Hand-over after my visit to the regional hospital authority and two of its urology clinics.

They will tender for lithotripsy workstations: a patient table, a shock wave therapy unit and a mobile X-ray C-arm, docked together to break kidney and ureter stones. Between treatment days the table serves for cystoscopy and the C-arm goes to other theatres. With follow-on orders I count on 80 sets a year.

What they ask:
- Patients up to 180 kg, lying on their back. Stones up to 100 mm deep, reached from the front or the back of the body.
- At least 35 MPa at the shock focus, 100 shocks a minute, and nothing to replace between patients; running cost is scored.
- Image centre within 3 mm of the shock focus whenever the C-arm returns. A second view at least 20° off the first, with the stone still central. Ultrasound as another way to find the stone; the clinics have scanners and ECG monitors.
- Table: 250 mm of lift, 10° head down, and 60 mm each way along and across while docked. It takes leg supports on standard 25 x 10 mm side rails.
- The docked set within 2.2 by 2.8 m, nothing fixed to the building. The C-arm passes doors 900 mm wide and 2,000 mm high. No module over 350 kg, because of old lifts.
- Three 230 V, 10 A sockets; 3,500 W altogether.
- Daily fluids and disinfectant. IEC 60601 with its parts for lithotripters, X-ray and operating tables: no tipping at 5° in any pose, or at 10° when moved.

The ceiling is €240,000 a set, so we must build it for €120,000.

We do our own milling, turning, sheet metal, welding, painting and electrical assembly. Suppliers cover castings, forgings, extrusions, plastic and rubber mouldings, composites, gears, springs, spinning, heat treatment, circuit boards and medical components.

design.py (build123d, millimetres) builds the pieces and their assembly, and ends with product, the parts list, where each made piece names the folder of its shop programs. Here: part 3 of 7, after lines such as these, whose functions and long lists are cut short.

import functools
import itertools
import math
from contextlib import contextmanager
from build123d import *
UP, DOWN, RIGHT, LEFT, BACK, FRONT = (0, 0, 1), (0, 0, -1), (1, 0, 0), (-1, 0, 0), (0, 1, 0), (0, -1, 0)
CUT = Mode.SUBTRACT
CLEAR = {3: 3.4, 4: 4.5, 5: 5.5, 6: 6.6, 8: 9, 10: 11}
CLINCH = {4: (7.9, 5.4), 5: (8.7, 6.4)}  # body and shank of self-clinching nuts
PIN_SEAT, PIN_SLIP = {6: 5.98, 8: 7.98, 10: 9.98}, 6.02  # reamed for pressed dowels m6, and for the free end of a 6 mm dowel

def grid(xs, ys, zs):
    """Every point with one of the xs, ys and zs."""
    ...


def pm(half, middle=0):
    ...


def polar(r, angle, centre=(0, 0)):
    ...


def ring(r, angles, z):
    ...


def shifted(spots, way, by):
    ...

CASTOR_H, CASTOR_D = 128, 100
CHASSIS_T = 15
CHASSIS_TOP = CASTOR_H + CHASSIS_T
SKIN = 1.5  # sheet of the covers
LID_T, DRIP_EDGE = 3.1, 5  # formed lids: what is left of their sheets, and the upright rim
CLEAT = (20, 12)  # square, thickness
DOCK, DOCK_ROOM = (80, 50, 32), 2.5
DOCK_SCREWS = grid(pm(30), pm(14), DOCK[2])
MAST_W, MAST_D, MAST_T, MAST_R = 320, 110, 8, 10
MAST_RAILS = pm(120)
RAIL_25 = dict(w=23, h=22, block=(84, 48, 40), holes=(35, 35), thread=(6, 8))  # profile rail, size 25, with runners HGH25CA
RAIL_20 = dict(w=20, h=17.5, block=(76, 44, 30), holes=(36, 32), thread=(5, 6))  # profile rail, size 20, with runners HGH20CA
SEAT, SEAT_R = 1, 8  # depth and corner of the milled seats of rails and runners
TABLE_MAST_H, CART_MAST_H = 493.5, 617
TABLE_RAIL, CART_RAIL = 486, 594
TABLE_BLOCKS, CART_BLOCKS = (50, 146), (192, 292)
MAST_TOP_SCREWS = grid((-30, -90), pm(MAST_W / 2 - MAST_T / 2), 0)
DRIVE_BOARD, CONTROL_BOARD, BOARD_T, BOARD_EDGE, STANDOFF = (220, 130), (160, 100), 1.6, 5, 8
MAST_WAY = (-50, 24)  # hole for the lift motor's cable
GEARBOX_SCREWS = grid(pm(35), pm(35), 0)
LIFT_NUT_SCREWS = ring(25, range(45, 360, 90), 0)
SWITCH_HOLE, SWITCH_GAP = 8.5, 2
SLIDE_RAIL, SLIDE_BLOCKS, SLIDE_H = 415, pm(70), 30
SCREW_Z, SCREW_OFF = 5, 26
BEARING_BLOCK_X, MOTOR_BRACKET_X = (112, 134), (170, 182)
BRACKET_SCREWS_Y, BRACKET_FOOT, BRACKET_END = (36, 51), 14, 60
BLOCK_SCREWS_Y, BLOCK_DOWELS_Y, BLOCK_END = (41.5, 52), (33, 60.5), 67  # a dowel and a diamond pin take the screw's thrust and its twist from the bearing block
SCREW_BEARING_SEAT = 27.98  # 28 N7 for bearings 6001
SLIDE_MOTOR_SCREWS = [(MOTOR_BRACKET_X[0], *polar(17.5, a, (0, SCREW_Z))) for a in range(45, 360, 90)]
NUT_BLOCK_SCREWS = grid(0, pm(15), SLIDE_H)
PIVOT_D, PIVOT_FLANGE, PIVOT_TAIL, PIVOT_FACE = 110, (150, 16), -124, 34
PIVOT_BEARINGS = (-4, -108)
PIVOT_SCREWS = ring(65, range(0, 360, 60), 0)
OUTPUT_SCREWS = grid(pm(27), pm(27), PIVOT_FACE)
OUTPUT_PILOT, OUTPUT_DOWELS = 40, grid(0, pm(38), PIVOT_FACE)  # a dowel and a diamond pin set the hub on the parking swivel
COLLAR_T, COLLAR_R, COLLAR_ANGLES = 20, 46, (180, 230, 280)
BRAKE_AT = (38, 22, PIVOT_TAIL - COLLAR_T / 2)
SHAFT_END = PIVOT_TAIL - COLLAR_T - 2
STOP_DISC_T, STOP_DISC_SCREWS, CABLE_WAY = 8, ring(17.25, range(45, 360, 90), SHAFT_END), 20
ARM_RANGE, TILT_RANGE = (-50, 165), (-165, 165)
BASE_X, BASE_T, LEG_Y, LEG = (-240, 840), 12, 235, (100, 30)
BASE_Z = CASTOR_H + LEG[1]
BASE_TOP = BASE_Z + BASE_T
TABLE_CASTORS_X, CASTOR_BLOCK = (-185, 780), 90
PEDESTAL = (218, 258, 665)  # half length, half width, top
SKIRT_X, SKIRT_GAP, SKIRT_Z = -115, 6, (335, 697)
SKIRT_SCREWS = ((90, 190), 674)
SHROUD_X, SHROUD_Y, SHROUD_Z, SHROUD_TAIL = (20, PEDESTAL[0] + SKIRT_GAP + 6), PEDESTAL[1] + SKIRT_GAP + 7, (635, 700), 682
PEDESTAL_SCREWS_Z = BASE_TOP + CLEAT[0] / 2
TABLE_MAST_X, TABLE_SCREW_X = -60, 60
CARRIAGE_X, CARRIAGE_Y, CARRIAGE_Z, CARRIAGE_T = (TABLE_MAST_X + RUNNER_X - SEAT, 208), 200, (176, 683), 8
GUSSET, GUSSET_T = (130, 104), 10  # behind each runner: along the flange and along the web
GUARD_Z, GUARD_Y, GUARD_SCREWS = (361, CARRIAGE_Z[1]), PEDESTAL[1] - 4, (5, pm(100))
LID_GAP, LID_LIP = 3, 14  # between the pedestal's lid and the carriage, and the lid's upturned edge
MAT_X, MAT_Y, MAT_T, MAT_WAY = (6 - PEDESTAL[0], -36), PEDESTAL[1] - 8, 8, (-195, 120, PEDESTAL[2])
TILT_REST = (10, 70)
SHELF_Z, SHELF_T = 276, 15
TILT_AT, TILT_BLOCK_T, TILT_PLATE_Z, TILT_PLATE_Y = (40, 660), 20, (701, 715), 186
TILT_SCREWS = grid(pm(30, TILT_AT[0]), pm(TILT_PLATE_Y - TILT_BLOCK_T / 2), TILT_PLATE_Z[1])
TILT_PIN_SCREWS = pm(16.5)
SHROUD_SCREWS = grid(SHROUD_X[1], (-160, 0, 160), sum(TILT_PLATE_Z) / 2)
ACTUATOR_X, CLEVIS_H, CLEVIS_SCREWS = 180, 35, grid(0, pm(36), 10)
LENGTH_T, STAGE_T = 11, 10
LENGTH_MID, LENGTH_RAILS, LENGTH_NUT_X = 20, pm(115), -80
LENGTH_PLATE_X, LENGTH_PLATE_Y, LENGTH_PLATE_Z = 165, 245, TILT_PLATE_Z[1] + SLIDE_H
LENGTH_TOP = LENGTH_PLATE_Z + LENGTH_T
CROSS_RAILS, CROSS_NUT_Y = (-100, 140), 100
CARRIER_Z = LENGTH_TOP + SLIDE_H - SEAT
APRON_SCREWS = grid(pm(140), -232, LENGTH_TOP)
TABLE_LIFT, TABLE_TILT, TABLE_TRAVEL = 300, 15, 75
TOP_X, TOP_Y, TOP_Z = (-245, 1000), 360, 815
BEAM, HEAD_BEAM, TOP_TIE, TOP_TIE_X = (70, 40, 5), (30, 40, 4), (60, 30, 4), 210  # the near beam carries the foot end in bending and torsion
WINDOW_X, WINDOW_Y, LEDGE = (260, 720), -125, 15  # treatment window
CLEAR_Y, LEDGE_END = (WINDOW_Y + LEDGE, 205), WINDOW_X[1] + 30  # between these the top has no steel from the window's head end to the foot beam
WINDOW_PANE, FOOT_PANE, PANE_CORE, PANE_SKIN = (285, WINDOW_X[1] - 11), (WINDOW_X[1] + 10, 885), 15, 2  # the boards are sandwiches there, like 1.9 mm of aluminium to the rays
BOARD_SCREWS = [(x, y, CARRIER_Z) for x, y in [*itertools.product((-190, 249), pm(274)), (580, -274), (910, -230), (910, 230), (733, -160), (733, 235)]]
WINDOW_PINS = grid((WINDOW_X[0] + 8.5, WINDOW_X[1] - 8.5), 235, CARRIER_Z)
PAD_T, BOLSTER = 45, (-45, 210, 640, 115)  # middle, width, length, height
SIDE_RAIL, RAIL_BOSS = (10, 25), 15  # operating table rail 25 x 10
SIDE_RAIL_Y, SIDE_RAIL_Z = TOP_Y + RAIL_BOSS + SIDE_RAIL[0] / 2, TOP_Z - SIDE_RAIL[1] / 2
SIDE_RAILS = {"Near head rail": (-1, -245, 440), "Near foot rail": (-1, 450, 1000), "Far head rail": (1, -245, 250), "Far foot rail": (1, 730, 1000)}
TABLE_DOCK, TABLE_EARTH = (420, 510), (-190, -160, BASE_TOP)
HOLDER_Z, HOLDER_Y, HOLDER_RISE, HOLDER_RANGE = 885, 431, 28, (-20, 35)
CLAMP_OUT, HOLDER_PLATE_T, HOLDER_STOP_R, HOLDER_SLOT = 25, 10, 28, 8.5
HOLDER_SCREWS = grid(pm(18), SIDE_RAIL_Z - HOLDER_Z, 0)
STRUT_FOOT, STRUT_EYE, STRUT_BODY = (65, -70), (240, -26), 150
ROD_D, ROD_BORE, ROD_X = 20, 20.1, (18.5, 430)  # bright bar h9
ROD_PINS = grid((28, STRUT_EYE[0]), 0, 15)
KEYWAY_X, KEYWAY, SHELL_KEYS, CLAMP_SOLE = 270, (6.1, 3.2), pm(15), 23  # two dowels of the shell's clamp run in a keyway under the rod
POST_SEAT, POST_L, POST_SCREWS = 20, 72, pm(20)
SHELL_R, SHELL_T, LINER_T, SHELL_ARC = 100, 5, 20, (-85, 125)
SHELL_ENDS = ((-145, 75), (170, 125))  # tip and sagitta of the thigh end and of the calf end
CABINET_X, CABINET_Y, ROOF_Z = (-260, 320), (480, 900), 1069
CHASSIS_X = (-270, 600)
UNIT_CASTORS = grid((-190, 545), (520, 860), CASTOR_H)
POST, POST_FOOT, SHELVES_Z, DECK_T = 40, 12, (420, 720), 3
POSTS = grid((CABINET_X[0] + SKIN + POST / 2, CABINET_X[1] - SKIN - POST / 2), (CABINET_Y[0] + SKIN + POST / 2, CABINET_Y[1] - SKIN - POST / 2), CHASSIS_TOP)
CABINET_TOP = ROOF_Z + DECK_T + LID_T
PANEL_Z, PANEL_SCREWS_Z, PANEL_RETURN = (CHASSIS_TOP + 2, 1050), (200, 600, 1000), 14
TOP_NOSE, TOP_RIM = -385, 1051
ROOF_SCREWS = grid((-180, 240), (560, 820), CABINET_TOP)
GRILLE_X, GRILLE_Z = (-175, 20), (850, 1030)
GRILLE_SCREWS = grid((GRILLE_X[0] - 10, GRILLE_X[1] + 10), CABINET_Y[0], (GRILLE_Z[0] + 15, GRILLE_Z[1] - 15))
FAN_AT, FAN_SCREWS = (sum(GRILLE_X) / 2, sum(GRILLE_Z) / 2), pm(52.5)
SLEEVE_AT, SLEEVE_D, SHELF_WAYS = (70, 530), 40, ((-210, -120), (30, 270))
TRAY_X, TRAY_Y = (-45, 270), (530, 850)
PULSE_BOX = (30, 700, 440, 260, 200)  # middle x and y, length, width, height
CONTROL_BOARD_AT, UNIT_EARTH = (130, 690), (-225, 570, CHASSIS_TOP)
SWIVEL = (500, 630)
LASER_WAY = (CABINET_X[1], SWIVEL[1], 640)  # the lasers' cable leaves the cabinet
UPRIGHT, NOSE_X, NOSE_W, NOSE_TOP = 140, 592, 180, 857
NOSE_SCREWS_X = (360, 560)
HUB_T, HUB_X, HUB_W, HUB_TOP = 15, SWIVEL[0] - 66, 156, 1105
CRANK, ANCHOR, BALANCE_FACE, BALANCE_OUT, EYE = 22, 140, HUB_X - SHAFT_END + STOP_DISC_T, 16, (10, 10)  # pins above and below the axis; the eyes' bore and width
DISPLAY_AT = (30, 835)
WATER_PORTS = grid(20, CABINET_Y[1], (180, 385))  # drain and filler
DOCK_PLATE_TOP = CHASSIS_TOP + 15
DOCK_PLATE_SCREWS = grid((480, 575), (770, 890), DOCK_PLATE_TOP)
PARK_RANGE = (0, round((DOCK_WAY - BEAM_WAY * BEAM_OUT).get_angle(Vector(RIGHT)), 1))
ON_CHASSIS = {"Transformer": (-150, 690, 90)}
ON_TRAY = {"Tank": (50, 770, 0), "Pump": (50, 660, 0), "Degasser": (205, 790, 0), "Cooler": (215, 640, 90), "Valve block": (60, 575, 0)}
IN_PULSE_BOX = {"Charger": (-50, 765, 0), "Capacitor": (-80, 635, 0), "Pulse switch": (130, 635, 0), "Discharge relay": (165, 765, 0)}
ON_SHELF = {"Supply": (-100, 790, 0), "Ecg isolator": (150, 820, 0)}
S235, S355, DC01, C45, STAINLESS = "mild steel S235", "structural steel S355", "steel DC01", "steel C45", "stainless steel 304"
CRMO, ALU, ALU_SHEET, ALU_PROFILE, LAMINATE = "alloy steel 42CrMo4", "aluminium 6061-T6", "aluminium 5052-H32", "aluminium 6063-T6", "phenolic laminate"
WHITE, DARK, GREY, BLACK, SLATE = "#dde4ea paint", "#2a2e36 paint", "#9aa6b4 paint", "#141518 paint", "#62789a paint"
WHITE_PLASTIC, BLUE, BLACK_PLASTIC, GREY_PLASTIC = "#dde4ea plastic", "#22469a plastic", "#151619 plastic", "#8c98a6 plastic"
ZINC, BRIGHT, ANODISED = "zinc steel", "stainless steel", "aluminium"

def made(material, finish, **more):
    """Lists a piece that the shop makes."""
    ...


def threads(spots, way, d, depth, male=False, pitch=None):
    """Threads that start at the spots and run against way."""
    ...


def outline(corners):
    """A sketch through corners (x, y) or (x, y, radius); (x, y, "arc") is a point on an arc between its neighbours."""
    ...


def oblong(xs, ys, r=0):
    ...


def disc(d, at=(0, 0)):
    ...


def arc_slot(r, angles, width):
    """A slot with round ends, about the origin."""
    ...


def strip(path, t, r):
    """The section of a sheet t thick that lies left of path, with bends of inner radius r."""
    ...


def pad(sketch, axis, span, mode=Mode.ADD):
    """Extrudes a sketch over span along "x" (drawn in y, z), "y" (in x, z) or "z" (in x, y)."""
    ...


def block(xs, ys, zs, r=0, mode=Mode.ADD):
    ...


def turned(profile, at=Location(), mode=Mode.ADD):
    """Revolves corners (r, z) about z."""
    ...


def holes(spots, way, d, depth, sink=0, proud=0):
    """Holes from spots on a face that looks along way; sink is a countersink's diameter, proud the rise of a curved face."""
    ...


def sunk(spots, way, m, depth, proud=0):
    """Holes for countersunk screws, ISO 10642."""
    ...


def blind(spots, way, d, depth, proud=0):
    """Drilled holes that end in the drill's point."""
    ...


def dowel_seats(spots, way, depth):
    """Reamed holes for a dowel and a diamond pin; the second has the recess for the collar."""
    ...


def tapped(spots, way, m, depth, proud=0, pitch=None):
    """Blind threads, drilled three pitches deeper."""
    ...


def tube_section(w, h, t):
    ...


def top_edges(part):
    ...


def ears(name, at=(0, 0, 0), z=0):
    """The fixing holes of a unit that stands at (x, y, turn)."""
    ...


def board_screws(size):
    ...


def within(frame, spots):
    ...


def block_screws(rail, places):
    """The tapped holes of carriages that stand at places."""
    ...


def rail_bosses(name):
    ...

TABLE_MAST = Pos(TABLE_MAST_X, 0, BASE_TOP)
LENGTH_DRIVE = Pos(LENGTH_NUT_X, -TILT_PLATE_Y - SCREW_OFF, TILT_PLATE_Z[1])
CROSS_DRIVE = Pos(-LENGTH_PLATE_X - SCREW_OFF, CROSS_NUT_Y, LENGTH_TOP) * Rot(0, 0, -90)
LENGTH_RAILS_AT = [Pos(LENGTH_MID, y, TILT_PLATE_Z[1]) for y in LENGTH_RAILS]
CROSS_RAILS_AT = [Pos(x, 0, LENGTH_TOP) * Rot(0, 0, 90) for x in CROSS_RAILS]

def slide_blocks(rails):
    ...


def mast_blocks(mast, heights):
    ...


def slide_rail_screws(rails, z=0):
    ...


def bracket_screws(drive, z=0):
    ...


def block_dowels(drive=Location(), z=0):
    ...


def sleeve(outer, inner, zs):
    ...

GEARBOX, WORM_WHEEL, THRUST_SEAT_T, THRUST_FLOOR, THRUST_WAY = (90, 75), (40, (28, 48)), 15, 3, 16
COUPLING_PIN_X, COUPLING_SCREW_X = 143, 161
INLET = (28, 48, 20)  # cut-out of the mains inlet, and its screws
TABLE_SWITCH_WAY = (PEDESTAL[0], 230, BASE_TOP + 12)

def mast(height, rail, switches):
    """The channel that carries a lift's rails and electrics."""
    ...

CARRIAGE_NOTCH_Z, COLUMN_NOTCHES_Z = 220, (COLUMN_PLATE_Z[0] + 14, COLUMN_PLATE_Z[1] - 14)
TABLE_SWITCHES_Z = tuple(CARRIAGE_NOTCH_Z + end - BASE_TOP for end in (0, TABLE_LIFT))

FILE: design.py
def drive_bracket(xs, screws, end):
    """The blank of the two brackets of a slide's drive."""
    pad(outline([(-21, -18, 4), (21, -18, 4), (21, 0, 4.5), (end, 0), (end, BRACKET_FOOT), (21, BRACKET_FOOT, 4.5), (21, 27, 4), (-21, 27, 4)]), "x", xs)
    holes(grid(sum(xs) / 2, screws, BRACKET_FOOT), UP, CLEAR[5], BRACKET_FOOT)


@made(ALU, ANODISED)
def make_bearing_block():
    a, b = BEARING_BLOCK_X
    with BuildPart() as p:
        drive_bracket(BEARING_BLOCK_X, BLOCK_SCREWS_Y, BLOCK_END)
        holes(block_dowels(), DOWN, PIN_SLIP, BRACKET_FOOT)
        holes([(a, 0, SCREW_Z)], LEFT, 24, b - a)
        holes([(a, 0, SCREW_Z)], LEFT, SCREW_BEARING_SEAT, 8)
        holes([(b, 0, SCREW_Z)], RIGHT, SCREW_BEARING_SEAT, 8)
    return p.part


@made(ALU, ANODISED)
def make_motor_bracket():
    with BuildPart() as p:
        drive_bracket(MOTOR_BRACKET_X, BRACKET_SCREWS_Y, BRACKET_END)
        holes([(MOTOR_BRACKET_X[0], 0, SCREW_Z)], LEFT, 25, 12)
        holes(SLIDE_MOTOR_SCREWS, LEFT, CLEAR[4], 12)
    return p.part


@made(ALU, ANODISED)
def make_nut_block():
    with BuildPart() as p:
        pad(oblong(pm(21), (-14, SLIDE_H)), "x", pm(15))
        holes([(15, 0, SCREW_Z)], RIGHT, 24, 30)  # M24x1.5
        tapped(NUT_BLOCK_SCREWS, UP, 5, 9)
    return p.part


@made(C45, "blackened steel")
def make_coupling():
    with BuildPart() as p:
        turned([(6, 0), (8.5, 0), (8.5, 2), (13, 2), (13, 33), (12.5, 33.5), (4, 33.5), (4, 18), (6, 18)])
        holes([(-13, 0, COUPLING_PIN_X - BEARING_BLOCK_X[1])], LEFT, 4, 26)  # the pin carries the screw's pull
        holes([(-13, 0, COUPLING_SCREW_X - BEARING_BLOCK_X[1])], LEFT, 5, 13)
    return p.part


@made(ALU_PROFILE, ANODISED)
def make_coupling_guard():
    with BuildPart() as p:
        pad(disc(35) - disc(29), "z", (0, 33.5))
        holes([(-17.5, 0, COUPLING_SCREW_X - BEARING_BLOCK_X[1])], LEFT, 6.6, 5)  # lets the set screw in
    return p.part


@made(ALU, ANODISED)
def make_pivot_housing():
    (flange, top), r = PIVOT_FLANGE, PIVOT_D / 2 - 0.03
    front, rear, seat = PIVOT_BEARINGS[0], PIVOT_BEARINGS[1] + 20, 79.97 / 2
    with BuildPart() as p:  # seats 80 N7 for bearings 32010
        turned([(40.8, top), (flange / 2 - 1, top), (flange / 2, top - 1), (flange / 2, 0), (r, 0), (r, PIVOT_TAIL + 1), (r - 1, PIVOT_TAIL), (40.8, PIVOT_TAIL), (seat, PIVOT_TAIL + 0.8),
                (seat, rear), (36, rear), (36, front), (seat, front), (seat, top - 0.8)])
        holes(shifted(PIVOT_SCREWS, UP, top), UP, CLEAR[8], top)
        tapped(ring(COLLAR_R, COLLAR_ANGLES, PIVOT_TAIL), DOWN, 6, 13)
    return p.part


SHAFT_THREAD = (PIVOT_BEARINGS[1] - 13, PIVOT_BEARINGS[1] + 1)


@made(C45, "blackened steel", threads=threads([(0, 0, SHAFT_THREAD[0])], DOWN, 50, SHAFT_THREAD[1] - SHAFT_THREAD[0], True, 1.5))
def make_pivot_shaft():
    pilot, top = OUTPUT_PILOT / 2 - 0.02, PIVOT_FLANGE[1]
    tight, sliding = 50.03 / 2, 49.98 / 2  # the front cone is pressed on; the lock nut pushes the rear one
    with BuildPart() as p:
        turned([(12, PIVOT_FACE + 4), (pilot - 0.8, PIVOT_FACE + 4), (pilot, PIVOT_FACE + 3.2), (pilot, PIVOT_FACE), (49, PIVOT_FACE), (50, PIVOT_FACE - 1), (50, top + 2), (30, top + 2), (30, top),
                (tight, top), (tight, PIVOT_BEARINGS[0] - 2), (sliding, PIVOT_BEARINGS[0] - 3), (sliding, SHAFT_THREAD[0] + 1), (24, SHAFT_THREAD[0]),
                (22.48, SHAFT_THREAD[0]), (22.48, SHAFT_END + 0.8), (21.68, SHAFT_END), (12, SHAFT_END)])
        holes(OUTPUT_SCREWS, UP, 10, PIVOT_FACE - top - 2)
        dowel_seats(OUTPUT_DOWELS, UP, PIVOT_FACE - top - 2)
        tapped(STOP_DISC_SCREWS, DOWN, 5, 12)
    return p.part


@made("felt", "#77787a plastic")
def make_wiper_ring():
    return sleeve(98, 83, (0, 2))


@made("aluminium 7075-T6", ANODISED)
def make_brake_collar():
    zs, (x, seat, z) = (PIVOT_TAIL - COLLAR_T, PIVOT_TAIL), BRAKE_AT
    with BuildPart() as p:
        pad(disc(PIVOT_D - 2) - disc(45), "z", zs)
        block((0, 60), pm(2.5), zs, mode=CUT)
        block((x - 13, 80), (seat, 80), zs, 4, CUT)
        holes([(x, seat, z)], BACK, CLEAR[10], seat)
        holes([(x, -2.5, z)], BACK, 10, 50)
        holes(ring(COLLAR_R, COLLAR_ANGLES[:1], zs[0]), DOWN, CLEAR[6], COLLAR_T)
        sunk(ring(COLLAR_R, COLLAR_ANGLES[1:], zs[0]), DOWN, 6, COLLAR_T)
    return p.part


def stop_disc(travel, cranks=()):
    """A sector on the shaft's tail, which meets the head of the collar's first screw at both ends of the travel."""
    head = math.degrees(math.asin(5 / COLLAR_R))
    a, b = COLLAR_ANGLES[0] + head - travel[0], COLLAR_ANGLES[0] + 360 - head - travel[1]
    with BuildPart() as p:
        pad(outline([polar(36, a), polar(53, a), (*polar(53, (a + b) / 2), "arc"), polar(53, b), polar(36, b), (*polar(36, (a + b) / 2 + 180), "arc")]) - disc(CABLE_WAY), "z", (SHAFT_END - STOP_DISC_T, SHAFT_END))
        sunk(shifted(STOP_DISC_SCREWS, DOWN, STOP_DISC_T), DOWN, 5, STOP_DISC_T)
        for r in cranks:
            holes([(r, 0, SHAFT_END)], UP, 10, STOP_DISC_T)  # M10x1
    return p.part


@made(S355, ZINC)
def make_park_stop():
    return stop_disc(PARK_RANGE)


@made(S355, ZINC)
def make_arm_stop():
    return stop_disc(ARM_RANGE, [CRANK])


@made(S355, ZINC)
def make_tilt_stop():
    return stop_disc(TILT_RANGE)


def service_holes(frame, stop=True):
    """Cut-outs for mains inlet, earth stud and stop button, on a panel whose outside is the frame's z = 0."""
    way = frame.z_axis.direction
    extrude(frame * oblong(pm(INLET[0] / 2), pm(INLET[1] / 2), 3), SKIN, dir=-way, mode=CUT)
    holes(within(frame, grid(pm(INLET[2]), 0, 0)), way, CLEAR[3], SKIN)
    holes(within(frame, [EARTH_AT]), way, 6.4, SKIN)
    if stop:
        holes(within(frame, [STOP_AT]), way, 22.4, SKIN)


EARTH_AT, STOP_AT, CORD_AT, ECG_AT = (-50, 0, 0), (0, 350, 0), (-130, -20, 0), (-220, 265, 0)
UNIT_SOCKETS = {"Ecg socket": [ECG_AT], "Link socket": grid((0, -140), 265, 0)}  # to the table and to the C-arm
TABLE_SOCKETS, CART_SOCKETS = {"Link socket": [(-380, 80, 0)]}, {"Link socket": [(200, -20, 0)], "Pedal socket": [(100, -20, 0)]}


def socket_holes(frame, sockets):
    holes(within(frame, [spot for spots in sockets.values() for spot in spots]), frame.z_axis.direction, SWITCH_HOLE, SKIN)


def cord_hole(frame):
    """The way of a hand control's cord through its panel."""
    holes(within(frame, [CORD_AT]), frame.z_axis.direction, 10, SKIN)


def vents(frame, count, length):
    """Upright slots side by side in a panel."""
    for k in range(count):
        extrude(frame * oblong(pm(2.5, 14 * (k - (count - 1) / 2)), pm(length / 2), 2.5), SKIN, dir=-frame.z_axis.direction, mode=CUT)


def facing(at, way):
    """A frame on an upright face, with its y up."""
    return Plane(at, x_dir=Vector(UP).cross(Vector(way)), z_dir=way).location


def lid_body(xs, ys, top, height, nose=0, inset=0, below=0):
    """The shape of a formed lid, or with inset the room under it, drawn on below its rim; nose draws its -x end in, above a drip edge."""
    draft, lean = math.tan(math.radians(5)), math.atan2(nose, height - DRIP_EDGE)
    kink = DRIP_EDGE - inset * math.tan(lean / 2)

    def level(rise):
        by = inset + rise * draft
        return Plane.XY.offset(top - height + rise) * oblong((xs[0] + by + max(0, rise - kink) * math.tan(lean), xs[1] - by), (ys[0] + by, ys[1] - by), 24 - by)

    with BuildPart() as p:
        loft([level(kink if nose else -below), level(height - inset)], ruled=True)
        fillet(top_edges(p.part), 7 - inset)
        if nose:
            loft([level(-below), level(kink)], ruled=True)
    return p.part


# ---- Table ----
@made(S235, DARK)
def make_base_plate():
    (a, b), out, inner = BASE_X, LEG_Y + 55, LEG_Y - 55
    with BuildPart() as p:
        pad(outline([(a, -out, 15), (b, -out, 25), (b, -inner, 25), (-a, -inner, 40), (-a, inner, 40), (b, inner, 25), (b, out, 25), (a, out, 15)]), "z", (BASE_Z, BASE_TOP))
        holes(within(Pos(TABLE_SCREW_X, 0, BASE_TOP), GEARBOX_SCREWS), UP, CLEAR[8], BASE_T)
        holes([(TABLE_SCREW_X, 0, BASE_TOP)], UP, THRUST_WAY, BASE_T)
        holes([TABLE_EARTH], UP, 6, BASE_T)
    return p.part


LEG_X = (TABLE_CASTORS_X[0] + CASTOR_BLOCK / 2, TABLE_CASTORS_X[1] - CASTOR_BLOCK / 2)

@made(S235, DARK)
def make_base_leg():
    with BuildPart() as p:
        pad(tube_section(*LEG, 3), "x", LEG_X)
    return p.part


@made(S235, DARK)
def make_base_tie():
    with BuildPart() as p:
        pad(tube_section(*LEG, 3), "y", pm(LEG_Y - LEG[0] / 2))
    return p.part


@made(S235, DARK)
def make_castor_block():
    with BuildPart() as p:
        pad(oblong(pm(LEG[0] / 2), pm(LEG[1] / 2)), "x", pm(CASTOR_BLOCK / 2))
        holes([(0, 0, -LEG[1] / 2)], DOWN, 12, LEG[1])
    return p.part


@made(S235, DARK)
def make_table_mast():
    return mast(TABLE_MAST_H, TABLE_RAIL, TABLE_SWITCHES_Z)


CARRIAGE_CLAMPS = grid(CARRIAGE_X[0], pm(50), (250, 330))
RUNNER_SEATS = [(pm(RAIL_25["block"][1] / 2 + 1, y), (CARRIAGE_Z[0] - 2 * SEAT_R, BASE_TOP + TABLE_BLOCKS[1] + RAIL_25["block"][0] / 2)) for y in MAST_RAILS]


def guard_screws(side, out=0):
    return grid(GUARD_SCREWS[0], side * (CARRIAGE_Y + out), [sum(GUARD_Z) / 2 + z for z in GUARD_SCREWS[1]]), (0, side, 0)


@made(S235, GREY)
def make_lift_carriage():
    (a, b), y = CARRIAGE_X, CARRIAGE_Y
    with BuildPart() as p:  # its web is shut and smooth where it passes the pedestal's lid
        pad(strip([(b, y), (a, y), (a, -y), (b, -y)], CARRIAGE_T, MAST_R), "z", CARRIAGE_Z)
        pad(oblong((50, 165), (340, 590), 25), "y", pm(y), CUT)
        pad(oblong((MAST_WAY[0] - 25, 25), (CARRIAGE_Z[0] - 20, CARRIAGE_NOTCH_Z), 12), "x", (a, a + CARRIAGE_T), CUT)
        for seat in RUNNER_SEATS:
            pad(oblong(*seat, SEAT_R), "x", (a, a + SEAT), CUT)
        holes(block_screws(RAIL_25, mast_blocks(TABLE_MAST, TABLE_BLOCKS)), LEFT, CLEAR[6], CARRIAGE_T)
        holes(CARRIAGE_CLAMPS, LEFT, SWITCH_HOLE, CARRIAGE_T)  # hold it while its seats are milled; they stay below the lid
        for s in (-1, 1):
            holes([(TILT_AT[0], s * y, TILT_AT[1])], (0, s, 0), 20, CARRIAGE_T)
            holes(grid([TILT_AT[0] + x for x in TILT_PIN_SCREWS], s * y, TILT_AT[1]), (0, s, 0), 5, CARRIAGE_T)
            holes(grid(SKIRT_SCREWS[0], s * y, SKIRT_SCREWS[1]), (0, s, 0), 6, CARRIAGE_T)
            holes(*guard_screws(s), 5, CARRIAGE_T)
    return p.part


@made(S355, GREY)
def make_carriage_gusset():
    a, b = GUSSET
    with BuildPart() as p:  # takes a runner's pull or push from the web into the flange
        pad(outline([(14, 0), (a, 0), (a, 12), (12, b), (0, b), (0, 14)]), "z", pm(GUSSET_T / 2))
    return p.part


@made(DC01, WHITE)
def make_carriage_guard():
    x, half = CARRIAGE_X[0], (GUARD_Z[1] - GUARD_Z[0]) / 2
    with BuildPart() as p:  # carries the web on to the pedestal's side
        pad(strip([(x, GUARD_Y), (x, CARRIAGE_Y), (GUARD_SCREWS[0] + 9, CARRIAGE_Y)], SKIN, 2), "z", pm(half))
        holes(grid(GUARD_SCREWS[0], CARRIAGE_Y, GUARD_SCREWS[1]), FRONT, CLEAR[5], SKIN)
    return p.part


@made(S355, GREY)
def make_tilt_rest():
    (t, h), x, top = TILT_REST, CARRIAGE_X[1], TILT_PLATE_Z[0]
    with BuildPart() as p:  # the level top lies on it
        pad(oblong((x - t, x), (top - h, top)), "y", pm(CARRIAGE_Y - CARRIAGE_T))
    return p.part


@made(S355, GREY)
def make_lift_shelf():
    a, b, y, top = CARRIAGE_X[0] + CARRIAGE_T, CARRIAGE_X[1], CARRIAGE_Y - CARRIAGE_T, SHELF_Z + SHELF_T
    with BuildPart() as p:
        pad(outline([(a, 14 - y), (a + 14, -y), (b, -y), (b, y), (a + 14, y), (a, y - 14)]), "z", (SHELF_Z, top))
        holes([(TABLE_SCREW_X, 0, top)], UP, 36.5, SHELF_T)
        holes(within(Pos(TABLE_SCREW_X, 0, top), LIFT_NUT_SCREWS), UP, CLEAR[6], SHELF_T)
        holes(within(Pos(ACTUATOR_X, 0, top - 10), CLEVIS_SCREWS), UP, 8, SHELF_T)
    return p.part


@made(C45, "blackened steel")
def make_clevis():
    with BuildPart() as p:
        block(pm(15), pm(45), (0, 10))
        for ys in ((-25, -13), (13, 25)):
            block(pm(15), ys, (0, CLEVIS_H + 14))
        holes([(0, 25, CLEVIS_H)], BACK, 12, 50)
        holes(CLEVIS_SCREWS, UP, CLEAR[8], 10)
    return p.part


@made(CRMO, ZINC)
def make_clevis_pin():
    with BuildPart() as p:
        turned([(0, 3), (8.5, 3), (9, 2.5), (9, 0), (5.99, 0), (5.99, -50.2), (4.5, -50.2), (4.5, -51.35), (5.99, -51.35), (5.99, -54.5), (5.49, -55), (0, -55)])
    return p.part


@made(S355, GREY)
def make_tilt_block():
    x, z = TILT_AT
    with BuildPart() as p:
        pad(outline([(x - 44, TILT_PLATE_Z[0]), (x - 44, z + 10, 10), (x, z - 42, 24), (x + 44, z + 10, 10), (x + 44, TILT_PLATE_Z[0])]), "y", pm(TILT_BLOCK_T / 2))
        holes([(x, TILT_BLOCK_T / 2, z)], BACK, 25, TILT_BLOCK_T)
        tapped(grid(pm(30, x), 0, TILT_PLATE_Z[0]), UP, 10, 19)
    return p.part


@made(C45, ZINC)
def make_tilt_pin():
    length = CARRIAGE_Y - TILT_PLATE_Y + TILT_BLOCK_T
    with BuildPart() as p:
        turned([(0, 5), (22.5, 5), (23, 4.5), (23, 0), (9.98, 0), (9.98, 1 - length), (8.98, -length), (0, -length)])
        holes(grid(TILT_PIN_SCREWS, 0, 5), UP, CLEAR[5], 5)
    return p.part


@made("acetal (POM)", WHITE_PLASTIC)
def make_thrust_washer():
    return sleeve(34, 20.2, (0, CARRIAGE_Y - CARRIAGE_T - TILT_PLATE_Y - 0.2))


CARRIER_WINDOW = ((-66, 100), (30, 270))
LENGTH_SWITCHES = grid(pm(LENGTH_PLATE_X - TABLE_TRAVEL), 72, TILT_PLATE_Z[1])
CROSS_SWITCHES = grid(-53, pm(CARRIER_WINDOW[1][1] - TABLE_TRAVEL), LENGTH_TOP)


@made(S355, GREY)
def make_tilt_plate():
    top, t = TILT_PLATE_Z[1], TILT_PLATE_Z[1] - TILT_PLATE_Z[0]
    with BuildPart() as p:
        block((LENGTH_MID - 212, SHROUD_X[1]), pm(TILT_PLATE_Y), TILT_PLATE_Z, 8)
        block((-150, -20), (-70, 40), TILT_PLATE_Z, 20, CUT)
        holes(TILT_SCREWS, UP, CLEAR[10], t)
        holes(slide_rail_screws(LENGTH_RAILS_AT) + bracket_screws(LENGTH_DRIVE), UP, 5, t)
        holes(within(Pos(ACTUATOR_X, 0, top - 10), CLEVIS_SCREWS), UP, 8, t)
        holes(LENGTH_SWITCHES, UP, SWITCH_HOLE, t)
        dowel_seats(block_dowels(LENGTH_DRIVE), UP, t)
        tapped(SHROUD_SCREWS, RIGHT, 5, 10)
    return p.part


def apron_screws(turn):
    return within(Rot(0, 0, turn), APRON_SCREWS)


@made(S355, GREY)
def make_length_plate():
    top = LENGTH_TOP
    with BuildPart() as p:
        block(pm(LENGTH_PLATE_X), pm(LENGTH_PLATE_Y), (LENGTH_PLATE_Z, top), 8)
        block((-30, 70), pm(60), (LENGTH_PLATE_Z, top), 20, CUT)
        holes(block_screws(RAIL_20, slide_blocks(LENGTH_RAILS_AT)) + within(LENGTH_DRIVE, NUT_BLOCK_SCREWS), DOWN, CLEAR[5], LENGTH_T)
        holes(slide_rail_screws(CROSS_RAILS_AT) + bracket_screws(CROSS_DRIVE) + apron_screws(0) + apron_screws(180), UP, 5, LENGTH_T)
        holes(CROSS_SWITCHES, UP, SWITCH_HOLE, LENGTH_T)
        dowel_seats(block_dowels(CROSS_DRIVE), UP, LENGTH_T)
    return p.part


@made(DC01, WHITE)
def make_apron():
    y, top = -SHROUD_Y - 6, LENGTH_TOP + SKIN
    with BuildPart() as p:
        pad(strip([(-220, top), (y, top), (y, SKIRT_Z[1] + 5)], SKIN, 2), "x", pm(LENGTH_PLATE_X))
        for xs in ((5, 60), (105, 155)):
            pad(oblong(xs, (718, 740), 4), "y", (y, y + SKIN), CUT)
        block(pm(10, LENGTH_NUT_X), (-236, -210), pm(3, top), 4, CUT)
        holes(APRON_SCREWS, DOWN, CLEAR[5], SKIN)
    return p.part


PEDESTAL_CLEATS_X, BACK_CLEATS_Y = pm(185), pm(200)


@made(DC01, WHITE)
def make_pedestal_housing():
    x, y, top = PEDESTAL
    with BuildPart() as p:
        pad(strip([(-x, -y), (x, -y), (x, y), (-x, y)], SKIN, 4), "z", (BASE_TOP + 1, top))
        for s in (-1, 1):
            holes(grid(PEDESTAL_CLEATS_X, s * y, PEDESTAL_SCREWS_Z), (0, s, 0), CLEAR[5], SKIN)
        holes([TABLE_SWITCH_WAY], RIGHT, 10, SKIN)
    return p.part


TABLE_SERVICE, TABLE_CONTROL = facing((-PEDESTAL[0], -200, 260), LEFT), facing((-PEDESTAL[0], 70, 480), LEFT)


@made(DC01, WHITE)
def make_pedestal_back():
    (x, y, top), edge = PEDESTAL, CARRIAGE_X[0] - LID_GAP - SKIN
    with BuildPart() as p:
        pad(strip([(edge, top + LID_LIP), (edge, top), (-x, top), (-x, BASE_TOP + 1)], SKIN, 4), "y", pm(y - SKIN - 0.5))
        holes(grid(-x, BACK_CLEATS_Y, PEDESTAL_SCREWS_Z), LEFT, CLEAR[5], SKIN)
        holes(within(Pos(TABLE_MAST_X, 0, top), MAST_TOP_SCREWS), UP, CLEAR[5], SKIN)
        holes([MAT_WAY], UP, 10, SKIN)
        service_holes(TABLE_SERVICE)
        socket_holes(TABLE_SERVICE, TABLE_SOCKETS)
        cord_hole(TABLE_CONTROL)
        for z in (260, 590):
            vents(facing((-x, 0, z), LEFT), 12, 60)
    return p.part


@made(DC01, WHITE)
def make_pedestal_skirt():
    x, y = PEDESTAL[0] + SKIRT_GAP, PEDESTAL[1] + SKIRT_GAP
    with BuildPart() as p:
        pad(strip([(SKIRT_X, -y), (x, -y), (x, y), (SKIRT_X, y)], SKIN, 4), "z", SKIRT_Z)
        for s in (-1, 1):
            holes(grid(SKIRT_SCREWS[0], s * y, SKIRT_SCREWS[1]), (0, s, 0), CLEAR[6], SKIN)
    return p.part


@made(DC01, WHITE)
def make_tilt_shroud():
    (a, b), y, (low, high), tab = SHROUD_X, SHROUD_Y + SKIN, SHROUD_Z, TILT_PLATE_Y - 8
    with BuildPart() as p:
        pad(strip([(a, -y), (b + SKIN, -y), (b + SKIN, y), (a, y)], SKIN, 4), "z", SHROUD_Z)
        pad(oblong(pm(tab), (high - 10, TILT_PLATE_Z[1]), 4), "x", (b, b + SKIN))
        pad(outline([(a, low), (b - 15, low), (a, SHROUD_TAIL)]), "y", pm(y), CUT)
        holes(SHROUD_SCREWS, LEFT, CLEAR[5], SKIN)
    return p.part


@made(ALU, ANODISED)
def make_skirt_spacer():
    return sleeve(14, 7, (0, PEDESTAL[1] + SKIRT_GAP - SKIN - CARRIAGE_Y))


BEAM_CAP_T = 4
BEAM_Z, BEAM_START = TOP_Z - BEAM[1] / 2, TOP_X[0] + BEAM_CAP_T


def side_beam(side, xs):
    """A side of the top's frame, mitred where it ends at the foot."""
    w, h, t = BEAM
    out, inner = side * TOP_Y, side * (TOP_Y - w)
    with BuildPart() as p:
        pad(Pos((out + inner) / 2, BEAM_Z) * tube_section(w, h, t), "x", xs)
        pad(outline([(xs[0], out), (xs[1], out), (min(xs[1], TOP_X[1] - w), inner), (xs[0], inner)]), "z", pm(h, BEAM_Z), Mode.INTERSECT)
    return p.part


@made(S355, DARK)
def make_near_beam():
    return side_beam(-1, (BEAM_START, TOP_X[1]))


@made(S355, DARK)
def make_far_head_beam():
    return side_beam(1, (BEAM_START, WINDOW_X[0] - 5))


@made(S355, DARK)
def make_far_foot_beam():
    return side_beam(1, (WINDOW_X[1] + 5, TOP_X[1]))


@made(S355, DARK)
def make_foot_beam():
    w, h, t = BEAM
    with BuildPart() as p:
        pad(Pos(-w / 2, 0) * tube_section(w, h, t), "y", pm(TOP_Y))
        pad(outline([(0, -TOP_Y), (0, TOP_Y), (-w, TOP_Y - w), (-w, w - TOP_Y)]), "z", pm(h), Mode.INTERSECT)
    return p.part


@made(S355, DARK)
def make_beam_cap():
    w, h, t = BEAM
    with BuildPart() as p:
        block(pm(w / 2 - 1), pm(h / 2 - 1), (0, BEAM_CAP_T), 1.5 * t - 1)
    return p.part


INNER_X, INNER_Y = (TOP_X[0] + HEAD_BEAM[0], TOP_X[1] - BEAM[0]), TOP_Y - BEAM[0]
CARRIER_SCREWS = block_screws(RAIL_20, slide_blocks(CROSS_RAILS_AT)) + within(CROSS_DRIVE, NUT_BLOCK_SCREWS)
CARRIER_SEATS = [*((pm(RAIL_20["block"][1] / 2 + 1, x), pm(SLIDE_BLOCKS[1] + RAIL_20["block"][0] / 2)) for x in CROSS_RAILS), (pm(22, CROSS_DRIVE.position.X), pm(15 + SEAT_R, CROSS_NUT_Y))]


@made(S355, DARK)
def make_head_beam():
    with BuildPart() as p:
        pad(Pos(TOP_X[0] + HEAD_BEAM[0] / 2, BEAM_Z) * tube_section(*HEAD_BEAM), "y", pm(INNER_Y))
    return p.part


@made(S355, DARK)
def make_top_tie():
    with BuildPart() as p:  # takes the beams' load in to the runners
        pad(Pos(TOP_TIE_X, CARRIER_Z - TOP_TIE[1] / 2) * tube_section(*TOP_TIE), "y", pm(INNER_Y))
    return p.part


@made(S355, DARK)
def make_top_carrier():
    (a, b), y, zs, (c, d), (xs, ys) = INNER_X, INNER_Y, (CARRIER_Z, CARRIER_Z + STAGE_T), WINDOW_X, CARRIER_WINDOW
    near, far, tip = c + LEDGE, d - LEDGE, TOP_Y - 4
    with BuildPart() as p:  # open under the patient's trunk, for the X-rays
        pad(outline([(a, -y), (b, -y), (b, y), (d, y), (d, tip, 3), (far, tip, 3), (far, CLEAR_Y[1], 8), (LEDGE_END, CLEAR_Y[1], 8), (LEDGE_END, y - 40, 15), (b - 40, y - 40, 15), (b - 40, 40 - y, 15),
                     (LEDGE_END, 40 - y, 15), (LEDGE_END, CLEAR_Y[0], 8), (far - 45, CLEAR_Y[0], 8), (far - 45, 40 - y, 15), (near, 40 - y, 40), (near, tip, 3), (c, tip, 3), (c, y), (a, y)]), "z", zs)
        for span in (ys, (-ys[1], -ys[0])):
            block(xs, span, zs, 10, CUT)
        for seat in CARRIER_SEATS:
            block(*seat, (CARRIER_Z, CARRIER_Z + SEAT), SEAT_R, CUT)
        sunk(shifted(CARRIER_SCREWS, UP, STAGE_T - SEAT), UP, 5, STAGE_T)
        sunk(BOARD_SCREWS, DOWN, 6, STAGE_T)
        holes(WINDOW_PINS, DOWN, PIN_SEAT[6], STAGE_T)
    return p.part


def windowed(xs, y, r=0):
    """The top's outline, less the treatment window."""
    (a, b), (c, d) = xs, WINDOW_X
    return outline([(a, -y, r), (b, -y, r), (b, y, r), (d, y, r), (d, WINDOW_Y, 30), (c, WINDOW_Y, 30), (c, y, r), (a, y, r)])


def window(y, r=0):
    a, b = WINDOW_X[0] + 1, WINDOW_X[1] - 1
    return outline([(a, WINDOW_Y + 1, 29), (b, WINDOW_Y + 1, 29), (b, y, r), (a, y, r)])


BOARD_Z = CARRIER_Z + STAGE_T
CORE_Z = (BOARD_Z + PANE_SKIN, BOARD_Z + PANE_SKIN + PANE_CORE)


def pane(xs, inset=0):
    return oblong(*((a + inset, b - inset) for a, b in (xs, CLEAR_Y)), 20 - inset)


def pane_layer(xs, zs):
    with BuildPart() as p:
        pad(pane(xs, 0.2), "z", zs)
    return p.part


@made("foam", GREY_PLASTIC)
def make_window_core():
    return pane_layer(WINDOW_PANE, CORE_Z)


@made(LAMINATE, BLACK_PLASTIC)
def make_window_skin():
    return pane_layer(WINDOW_PANE, (BOARD_Z, CORE_Z[0]))


@made("foam", GREY_PLASTIC)
def make_foot_core():
    return pane_layer(FOOT_PANE, CORE_Z)


@made(LAMINATE, BLACK_PLASTIC)
def make_foot_skin():
    return pane_layer(FOOT_PANE, (BOARD_Z, CORE_Z[0]))


@made(LAMINATE, BLACK_PLASTIC)
def make_table_board():
    with BuildPart() as p:
        pad(windowed((INNER_X[0] + 5, INNER_X[1] - 5), INNER_Y - 5), "z", (BOARD_Z, TOP_Z))
        pad(pane(FOOT_PANE), "z", (BOARD_Z, CORE_Z[1]), CUT)
        holes(shifted(BOARD_SCREWS, UP, STAGE_T), DOWN, 6, TOP_Z - CARRIER_Z)
    return p.part


@made(LAMINATE, BLACK_PLASTIC)
def make_window_board():
    with BuildPart() as p:
        pad(window(TOP_Y, 4), "z", (BOARD_Z, TOP_Z))
        pad(pane(WINDOW_PANE), "z", (BOARD_Z, CORE_Z[1]), CUT)
        blind(shifted(WINDOW_PINS, UP, STAGE_T), DOWN, 6.8, 8)
    return p.part


def cushion(sketch):
    with BuildPart() as p:
        extrude(sketch, PAD_T, dir=UP, taper=2)
        fillet(top_edges(p.part), 14)
    return p.part


@made("foam", BLUE)  # the pads have wipeable covers
def make_table_pad():
    return cushion(windowed(TOP_X, TOP_Y, 25))


@made("foam", BLUE)
def make_window_pad():
    return cushion(window(TOP_Y, 24))


@made("foam", BLUE)
def make_bolster():
    _, w, length, h = BOLSTER
    with BuildPart() as p:
        pad(outline([(-w / 2, 0), (w / 2, 0), (w / 2 - 1, h - w / 2 + 6), (0, h, "arc"), (1 - w / 2, h - w / 2 + 6)]), "y", pm(length / 2 + 5))
        pad(outline([(-length / 2, 0), (length / 2, 0), (length / 2 - 5, h + 5), (5 - length / 2, h + 5)]), "x", pm(w), Mode.INTERSECT)
    return p.part


def side_rail(name):
    _, a, b = SIDE_RAILS[name]
    with BuildPart() as p:  # operating table rail 25 x 10
        pad(oblong(pm(SIDE_RAIL[1] / 2), pm(SIDE_RAIL[0] / 2), 1), "x", (a, b))
        sunk(grid(rail_bosses(name), 0, SIDE_RAIL[0] / 2), UP, 8, SIDE_RAIL[0])
    return p.part


@made(STAINLESS, "chrome")
def make_near_head_rail():
    return side_rail("Near head rail")


@made(STAINLESS, "chrome")
def make_near_foot_rail():
    return side_rail("Near foot rail")


@made(STAINLESS, "chrome")
def make_far_head_rail():
    return side_rail("Far head rail")


@made(STAINLESS, "chrome")
def make_far_foot_rail():
    return side_rail("Far foot rail")


@made(S355, DARK)
def make_rail_boss():
    return sleeve(16, 8, (0, RAIL_BOSS))


# ---- Leg holders ----
@made(ALU_PROFILE, BLACK)
def make_rail_clamp():
    w, h = SIDE_RAIL[0] / 2 + 0.2, SIDE_RAIL[1] / 2 + 0.2
    with BuildPart() as p:  # fits the rail 25 x 10
        pad(outline([(-13, -30, 4), (CLAMP_OUT, -30, 2), (CLAMP_OUT, 26, 2), (-13, 26, 4), (-13, 8.5), (-w, 8.5), (-w, h), (w, h), (w, -h), (-w, -h), (-w, -8.5), (-13, -8.5)]), "x", pm(33))
        holes(grid([x for x, _, _ in HOLDER_SCREWS], CLAMP_OUT, 0), BACK, 8, CLAMP_OUT)
        holes([(0, 0, -30)], DOWN, 10, 30 - h)
    return p.part


@made(S355, BLACK)
def make_holder_plate():
    x, y = STRUT_FOOT
    with BuildPart() as p:
        pad(outline([(-33, -110, 8), (35, -110, 8), (x + 30, y - 4, 14), (32, -25, 20), (30, 30, 28), (-33, 30, 28)]), "z", pm(HOLDER_PLATE_T / 2))
        holes(shifted(HOLDER_SCREWS, UP, HOLDER_PLATE_T / 2), UP, CLEAR[8], HOLDER_PLATE_T)
        holes([(0, 0, HOLDER_PLATE_T / 2)], UP, 12, HOLDER_PLATE_T)
        holes([(x, y, HOLDER_PLATE_T / 2)], UP, 8, HOLDER_PLATE_T)
        holes([(0, -HOLDER_STOP_R, HOLDER_PLATE_T / 2)], UP, PIN_SEAT[10], HOLDER_PLATE_T)
    return p.part


HOLDER_GAP = HOLDER_Y - SIDE_RAIL_Y - CLAMP_OUT - HOLDER_PLATE_T  # from the plate to the rod's middle
HUB_WIDTH, HOLDER_SLOT_ANGLES = 2 * HOLDER_GAP - 0.4, [270 - HOLDER_RISE - turn for turn in HOLDER_RANGE[::-1]]


STUD_START, HOLDER_PIN_END, STRUT_STUD_END = -HOLDER_PLATE_T - 0.5, -26, -21  # their threads lie behind the plate


@made(CRMO, ZINC, threads=threads([(0, 0, STUD_START)], UP, 12, STUD_START - HOLDER_PIN_END, True))
def make_holder_pin():
    top, end = 2 * HOLDER_GAP, HOLDER_PIN_END
    with BuildPart() as p:
        turned([(0, end), (5, end), (6, end + 1), (6, STUD_START), (4.7, STUD_START), (4.7, STUD_START + 3), (5.99, STUD_START + 3), (5.99, 0),
                (9.98, 0), (9.98, top), (15, top), (15, top + 4), (14, top + 5), (0, top + 5)])
        for x in pm(10):
            blind([(x, 0, top + 5)], UP, 4, 3)  # for a pin spanner
    return p.part


@made(ALU, BLACK)
def make_holder_hub():
    half = HUB_WIDTH / 2
    with BuildPart() as p:
        turned([(10, -half), (39, -half), (40, 1 - half), (40, half - 1), (39, half), (10, half)])
        block((38, 50), pm(20), pm(half), mode=CUT)
        blind([(38, 0, 0)], RIGHT, ROD_BORE, 20)
        holes([(ROD_PINS[0][0], 0, half)], UP, 6, HUB_WIDTH)
        for zs in ((-half, HOLDER_SLOT - half), (half - HOLDER_SLOT, half)):
            pad(arc_slot(HOLDER_STOP_R, HOLDER_SLOT_ANGLES, 10.2), "z", zs, CUT)
    return p.part


@made("stainless steel 303", "chrome")
def make_holder_rod():
    r, (a, b) = ROD_D / 2, ROD_X
    with BuildPart() as p:
        turned([(0, a), (r - 1, a), (r, a + 1), (r, b - 2), (r - 2, b), (0, b)], Rot(0, 90, 0))
        holes(ROD_PINS, UP, 6, 30)
        pad(oblong((KEYWAY_X, b + 10), pm(KEYWAY[0] / 2), KEYWAY[0] / 2), "y", (-r, KEYWAY[1] - r), CUT)
    return p.part


@made(CRMO, ZINC, threads=threads([(0, 0, STUD_START)], UP, 8, STUD_START - STRUT_STUD_END, True))
def make_strut_stud():
    a, b, end = HOLDER_GAP - 6.1, HOLDER_GAP + 6.1, STRUT_STUD_END
    with BuildPart() as p:
        turned([(0, end), (3.2, end), (4, end + 0.8), (4, STUD_START), (3.1, STUD_START), (3.1, STUD_START + 2), (3.99, STUD_START + 2), (3.99, 0),
                (7, 0), (7, a), (3.99, a), (3.99, b), (3, b), (3, b + 0.75), (3.99, b + 0.75), (3.99, b + 3), (0, b + 3)])
        holes([(7, 0, a / 2)], RIGHT, 3.5, 14)  # for a tommy bar
    return p.part


@made(ALU, BLACK)
def make_strut_collar():
    x, y = STRUT_EYE
    with BuildPart() as p:
        pad(outline([(x - 14, 17, 3), (x + 14, 17, 3), (x + 14, y - 11, 10), (x - 14, y - 11, 10)]), "z", pm(15))
        block(pm(20, x), (y - 20, -13), pm(6.1), mode=CUT)
        holes([(x + 14, 0, 0)], RIGHT, ROD_BORE, 28)
        holes([(x, y, 15)], UP, 8.2, 10)
        holes([(x, y, -15)], DOWN, 8, 10)
        holes(ROD_PINS[1:], UP, 6, 30)
    return p.part


@made(ALU, BLACK)
def make_shell_clamp():
    end = lambda along, across: (*Vector(along, across).rotate(Axis.Z, HOLDER_RISE),)[:2]
    top = POST_SEAT + 24
    with BuildPart() as p:
        pad(outline([(*end(-26, -CLAMP_SOLE), 3), (*end(26, -CLAMP_SOLE), 3), (*end(26, 17), 8), (17, top, 2), (-17, top, 2), (-17, 22, 8), (*end(-26, 17), 3)]), "z", pm(22))
        holes([(*end(26, 0), 0)], (*end(1, 0), 0), ROD_BORE, 52)
        holes([(*end(x, -CLAMP_SOLE), 0) for x in SHELL_KEYS], (*end(0, -1), 0), PIN_SEAT[6], CLAMP_SOLE)
        holes([(0, top, 0)], BACK, 20, top - POST_SEAT)
        holes([(0, 0, 22), (0, top - 12, 22)], UP, 10, 44)
    return p.part


@made("stainless steel 303", BRIGHT)
def make_shell_post():
    with BuildPart() as p:
        turned([(0, 0), (9, 0), (9.98, 1), (9.98, POST_L - 10), (28, POST_L - 10), (28, POST_L), (0, POST_L)])
        holes(grid(POST_SCREWS, 0, POST_L), UP, 5, 10)
    return p.part


def trough(r, t):
    """An oval blank rolled to the outer radius r about x; its lowest line lies at z = -r."""
    middle, half = sum(SHELL_ARC) / 2, (SHELL_ARC[1] - SHELL_ARC[0]) / 2
    width = math.radians(half) * (r - t / 2)

    def end(tip, sagitta, s):
        radius = (width**2 + sagitta**2) / (2 * sagitta)
        return tip - math.copysign(radius - math.sqrt(radius**2 - s**2), tip)

    shares = [k / 20 for k in range(-20, 21)]
    return Solid.make_loft([(Rot(middle + half * k, 0, 0) * (Plane.XZ * oblong([end(*e, width * k) for e in SHELL_ENDS], (-r, t - r)))).outer_wire() for k in shares])


@made("ABS", BLACK_PLASTIC)
def make_leg_shell():
    with BuildPart() as p:
        add(trough(SHELL_R, SHELL_T))
        holes(grid(POST_SCREWS, 0, SHELL_T - SHELL_R + 1), UP, CLEAR[5], SHELL_T + 2)
    return p.part


@made("foam", BLACK_PLASTIC)
def make_leg_liner():
    with BuildPart() as p:
        add(trough(SHELL_R - SHELL_T, LINER_T))
    return p.part


# ---- Therapy unit ----
def unit_screws(places, z):
    return [spot for name, at in places.items() for spot in ears(name, at, z)]


@made(S235, DARK)
def make_chassis():
    with BuildPart() as p:
        block(CHASSIS_X, (CABINET_Y[0] - 10, CABINET_Y[1] + 10), (CASTOR_H, CHASSIS_TOP), 20)
        holes(UNIT_CASTORS, DOWN, 12, CHASSIS_T)
        holes(POSTS, UP, 11, CHASSIS_T)
        holes(unit_screws(ON_CHASSIS | ON_TRAY, CASTOR_H), DOWN, 5, CHASSIS_T)
        holes(within(Pos(*TABLE_DOCK, CASTOR_H - DOCK[2]), DOCK_SCREWS), DOWN, 6, CHASSIS_T)
        holes([UNIT_EARTH], UP, 6, CHASSIS_T)
        holes(shifted(DOCK_PLATE_SCREWS, UP, CASTOR_H - DOCK_PLATE_TOP), DOWN, 10, CHASSIS_T)
    return p.part


@made(S235, GREY)
def make_cabinet_post():
    with BuildPart() as p:
        pad(tube_section(POST, POST, 4), "z", (POST_FOOT, ROOF_Z - CHASSIS_TOP))
        for way in (RIGHT, BACK):
            holes(shifted(grid(0, 0, [z - CHASSIS_TOP for z in PANEL_SCREWS_Z]), way, POST / 2), way, 4, 5)
    return p.part


@made(S235, GREY)
def make_post_foot():
    with BuildPart() as p:
        block(pm(POST / 2), pm(POST / 2), (0, POST_FOOT), 6)
        holes([(0, 0, 0)], DOWN, 10, POST_FOOT)
    return p.part


def shelf():
    """The blank of a shelf between the four posts, with the two ways for cables and hoses."""
    block((CABINET_X[0] + 6, CABINET_X[1] - 6), (CABINET_Y[0] + 6, CABINET_Y[1] - 6), (-DECK_T, 0))
    for x, y, _ in POSTS:
        block(pm(POST / 2, x), pm(POST / 2, y), (-DECK_T, 0), mode=CUT)
    for xs in SHELF_WAYS:
        block(xs, (CABINET_Y[0] - 20, 545), (-DECK_T, 0), 12, CUT)


DISPLAY_SCREWS = ears("Keypad", (*DISPLAY_AT, 0), CABINET_TOP)
PULSE_BOX_SCREWS = grid(pm(PULSE_BOX[2] / 2 - 30, PULSE_BOX[0]), pm(PULSE_BOX[3] / 2 + 12, PULSE_BOX[1]), 0)


@made(S235, GREY)
def make_pulse_shelf():
    with BuildPart() as p:
        shelf()
        holes(unit_screws(IN_PULSE_BOX, 0) + PULSE_BOX_SCREWS, UP, CLINCH[5][1], DECK_T)
    return p.part


@made(S235, GREY)
def make_control_shelf():
    with BuildPart() as p:
        shelf()
        holes(unit_screws(ON_SHELF, 0), UP, CLINCH[5][1], DECK_T)
        holes(within(Pos(*CONTROL_BOARD_AT, 0), board_screws(CONTROL_BOARD)), UP, 4.2, DECK_T)
    return p.part


@made(S235, GREY)
def make_cabinet_roof():
    with BuildPart() as p:
        block((TOP_NOSE + 60, CABINET_X[1] - 4), (CABINET_Y[0] + 4, CABINET_Y[1] - 4), (ROOF_Z, ROOF_Z + DECK_T), 16)
        holes(shifted(ROOF_SCREWS + DISPLAY_SCREWS, DOWN, LID_T), UP, CLINCH[5][1], DECK_T)
        holes([(*DISPLAY_AT, ROOF_Z)], DOWN, 42, DECK_T)
        holes([(*SLEEVE_AT, ROOF_Z)], DOWN, SLEEVE_D + 10.4, DECK_T)
    return p.part

@made(STAINLESS, BRIGHT)
def make_drip_tray():
    (a, b), (c, d), h, bend = TRAY_X, TRAY_Y, 25, SKIN + 2
    with BuildPart() as p:  # its corners are welded tight and its screws bedded in sealant
        pad(strip([(a, h), (a, 0), (b, 0), (b, h)], SKIN, 2), "y", (c + 4, d - 4))
        pad(strip([(c, h), (c, 0), (d, 0), (d, h)], SKIN, 2), "x", (a + 4, b - 4))
        for xs in ((a, a + SKIN), (b - SKIN, b)):
            block(xs, (c, d), (bend + 0.5, h))
        for ys in ((c, c + SKIN), (d - SKIN, d)):
            block((a + 2, b - 2), ys, (bend + 0.5, h))
        holes(unit_screws(ON_TRAY, 0), DOWN, CLEAR[5], SKIN)
    return p.part


@made(DC01, ZINC)
def make_pulse_box_ends():
    x, y, length, w, h = PULSE_BOX
    (a, b), top = pm(length / 2, x), h - SKIN - 0.5
    with BuildPart() as p:
        pad(strip([(a, top), (a, 0), (b, 0), (b, top)], SKIN, 2), "y", pm(w / 2 - SKIN - 0.5, y))
        holes(unit_screws(IN_PULSE_BOX, 0), DOWN, CLEAR[5], SKIN)
        holes([(a, y, 168), (b - SKIN, y, 168)], LEFT, 40, SKIN)
    return p.part


@made(DC01, ZINC)
def make_pulse_box_hood():
    x, y, length, w, h = PULSE_BOX
    a, b = pm(w / 2, y)
    with BuildPart() as p:
        pad(strip([(b + 22, SKIN), (b, SKIN), (b, h), (a, h), (a, SKIN), (a - 22, SKIN)], SKIN, 2), "x", pm(length / 2, x))
        holes(PULSE_BOX_SCREWS, DOWN, CLEAR[5], SKIN)
        vents(Pos(x, y + 60, h), 16, 70)
    return p.part


def panel_screws(side):
    return grid((POSTS[0][0], POSTS[-1][0]), CABINET_Y[side > 0], PANEL_SCREWS_Z), (0, side, 0)


def end_screws(side):
    return grid(CABINET_X[side > 0], (POSTS[0][1], POSTS[-1][1]), PANEL_SCREWS_Z), (side, 0, 0)


def side_panel(side):
    (a, b), y = CABINET_X, CABINET_Y[side > 0]
    path = [(a, y - side * PANEL_RETURN), (a, y), (b, y), (b, y - side * PANEL_RETURN)]
    pad(strip(path[::-side], SKIN, 3), "z", PANEL_Z)
    holes(*panel_screws(side), CLEAR[4], SKIN)


@made(DC01, WHITE)
def make_near_panel():
    with BuildPart() as p:
        side_panel(-1)
        pad(oblong(GRILLE_X, GRILLE_Z, 6), "y", pm(2, CABINET_Y[0]), CUT)
        holes(GRILLE_SCREWS, FRONT, CLEAR[4], SKIN)
    return p.part


@made(DC01, WHITE)
def make_far_panel():
    with BuildPart() as p:
        side_panel(1)
        holes(WATER_PORTS, BACK, 16.4, SKIN)
        vents(facing((130, CABINET_Y[1], 280), BACK), 16, 120)
    return p.part


def end_panel(side):
    x = CABINET_X[side > 0]
    pad(oblong((CABINET_Y[0] + PANEL_RETURN + 1, CABINET_Y[1] - PANEL_RETURN - 1), PANEL_Z), "x", sorted((x, x - side * SKIN)))
    holes(*end_screws(side), CLEAR[4], SKIN)


UNIT_SERVICE, UNIT_CONTROL = facing((CABINET_X[0], 600, 520), LEFT), facing((CABINET_X[0], 700, 960), LEFT)


@made(DC01, WHITE)
def make_rear_panel():
    with BuildPart() as p:
        end_panel(-1)
        service_holes(UNIT_SERVICE)
        cord_hole(UNIT_CONTROL)
        socket_holes(UNIT_SERVICE, UNIT_SOCKETS)
        vents(facing((CABINET_X[0], sum(CABINET_Y) / 2, 300), LEFT), 16, 120)
    return p.part


@made(DC01, WHITE)
def make_front_panel():
    with BuildPart() as p:
        end_panel(1)
        holes([LASER_WAY], RIGHT, 10, SKIN)
    return p.part


GRILLE_T = 2


@made(DC01, "#4a505c paint")
def make_vent_grille():
    (a, b), (c, d), y = GRILLE_X, GRILLE_Z, CABINET_Y[0] + SKIN
    with BuildPart() as p:
        pad(oblong((a - 20, b + 20), (c - 10, d + 10), 5), "y", (y, y + GRILLE_T))
        for k in range(-10, 11):
            half = 42 if abs(abs(8 * k) - FAN_SCREWS[1]) < 7 else (b - a) / 2 - 8
            pad(oblong(pm(half, FAN_AT[0]), pm(1.5, FAN_AT[1] + 8 * k), 1.5), "y", (y, y + GRILLE_T), CUT)
        holes(shifted(GRILLE_SCREWS, BACK, SKIN), FRONT, CLINCH[4][1], GRILLE_T)
        holes(within(facing((FAN_AT[0], y, FAN_AT[1]), FRONT), grid(FAN_SCREWS, FAN_SCREWS, 0)), FRONT, CLEAR[4], GRILLE_T)
    return p.part


CABINET_LID = ((TOP_NOSE, CABINET_X[1] + 9), (CABINET_Y[0] - 9, CABINET_Y[1] + 9), CABINET_TOP, CABINET_TOP - TOP_RIM, 28)


@made("ABS", "#2b3f78 plastic")
def make_cabinet_lid():
    outer, room = lid_body(*CABINET_LID), lid_body(*CABINET_LID, LID_T)
    with BuildPart() as p:
        add(outer)
        add(room, mode=CUT)
        holes(ROOF_SCREWS + DISPLAY_SCREWS, UP, CLEAR[5], LID_T)
        holes([(*DISPLAY_AT, CABINET_TOP)], UP, 24, LID_T)
        holes([(*SLEEVE_AT, CABINET_TOP)], UP, SLEEVE_D + 10, LID_T)
    return p.part


@made(S235, DARK)
def make_upright():
    with BuildPart() as p:
        pad(tube_section(UPRIGHT, UPRIGHT, 4), "z", (CHASSIS_TOP, NOSE_TOP - HUB_T))
        holes([(BRAKE_AT[0], UPRIGHT / 2, NOSE_TOP + BRAKE_AT[2])], BACK, 25, 5)
        holes([(-UPRIGHT / 2, 0, LASER_WAY[2])], LEFT, 10, 5)
    return p.part


def nose_screws(side):
    return grid(NOSE_SCREWS_X, SWIVEL[1] + side * NOSE_W / 2, (CHASSIS_TOP + CLEAT[0] / 2, NOSE_TOP - HUB_T / 2)), (0, side, 0)
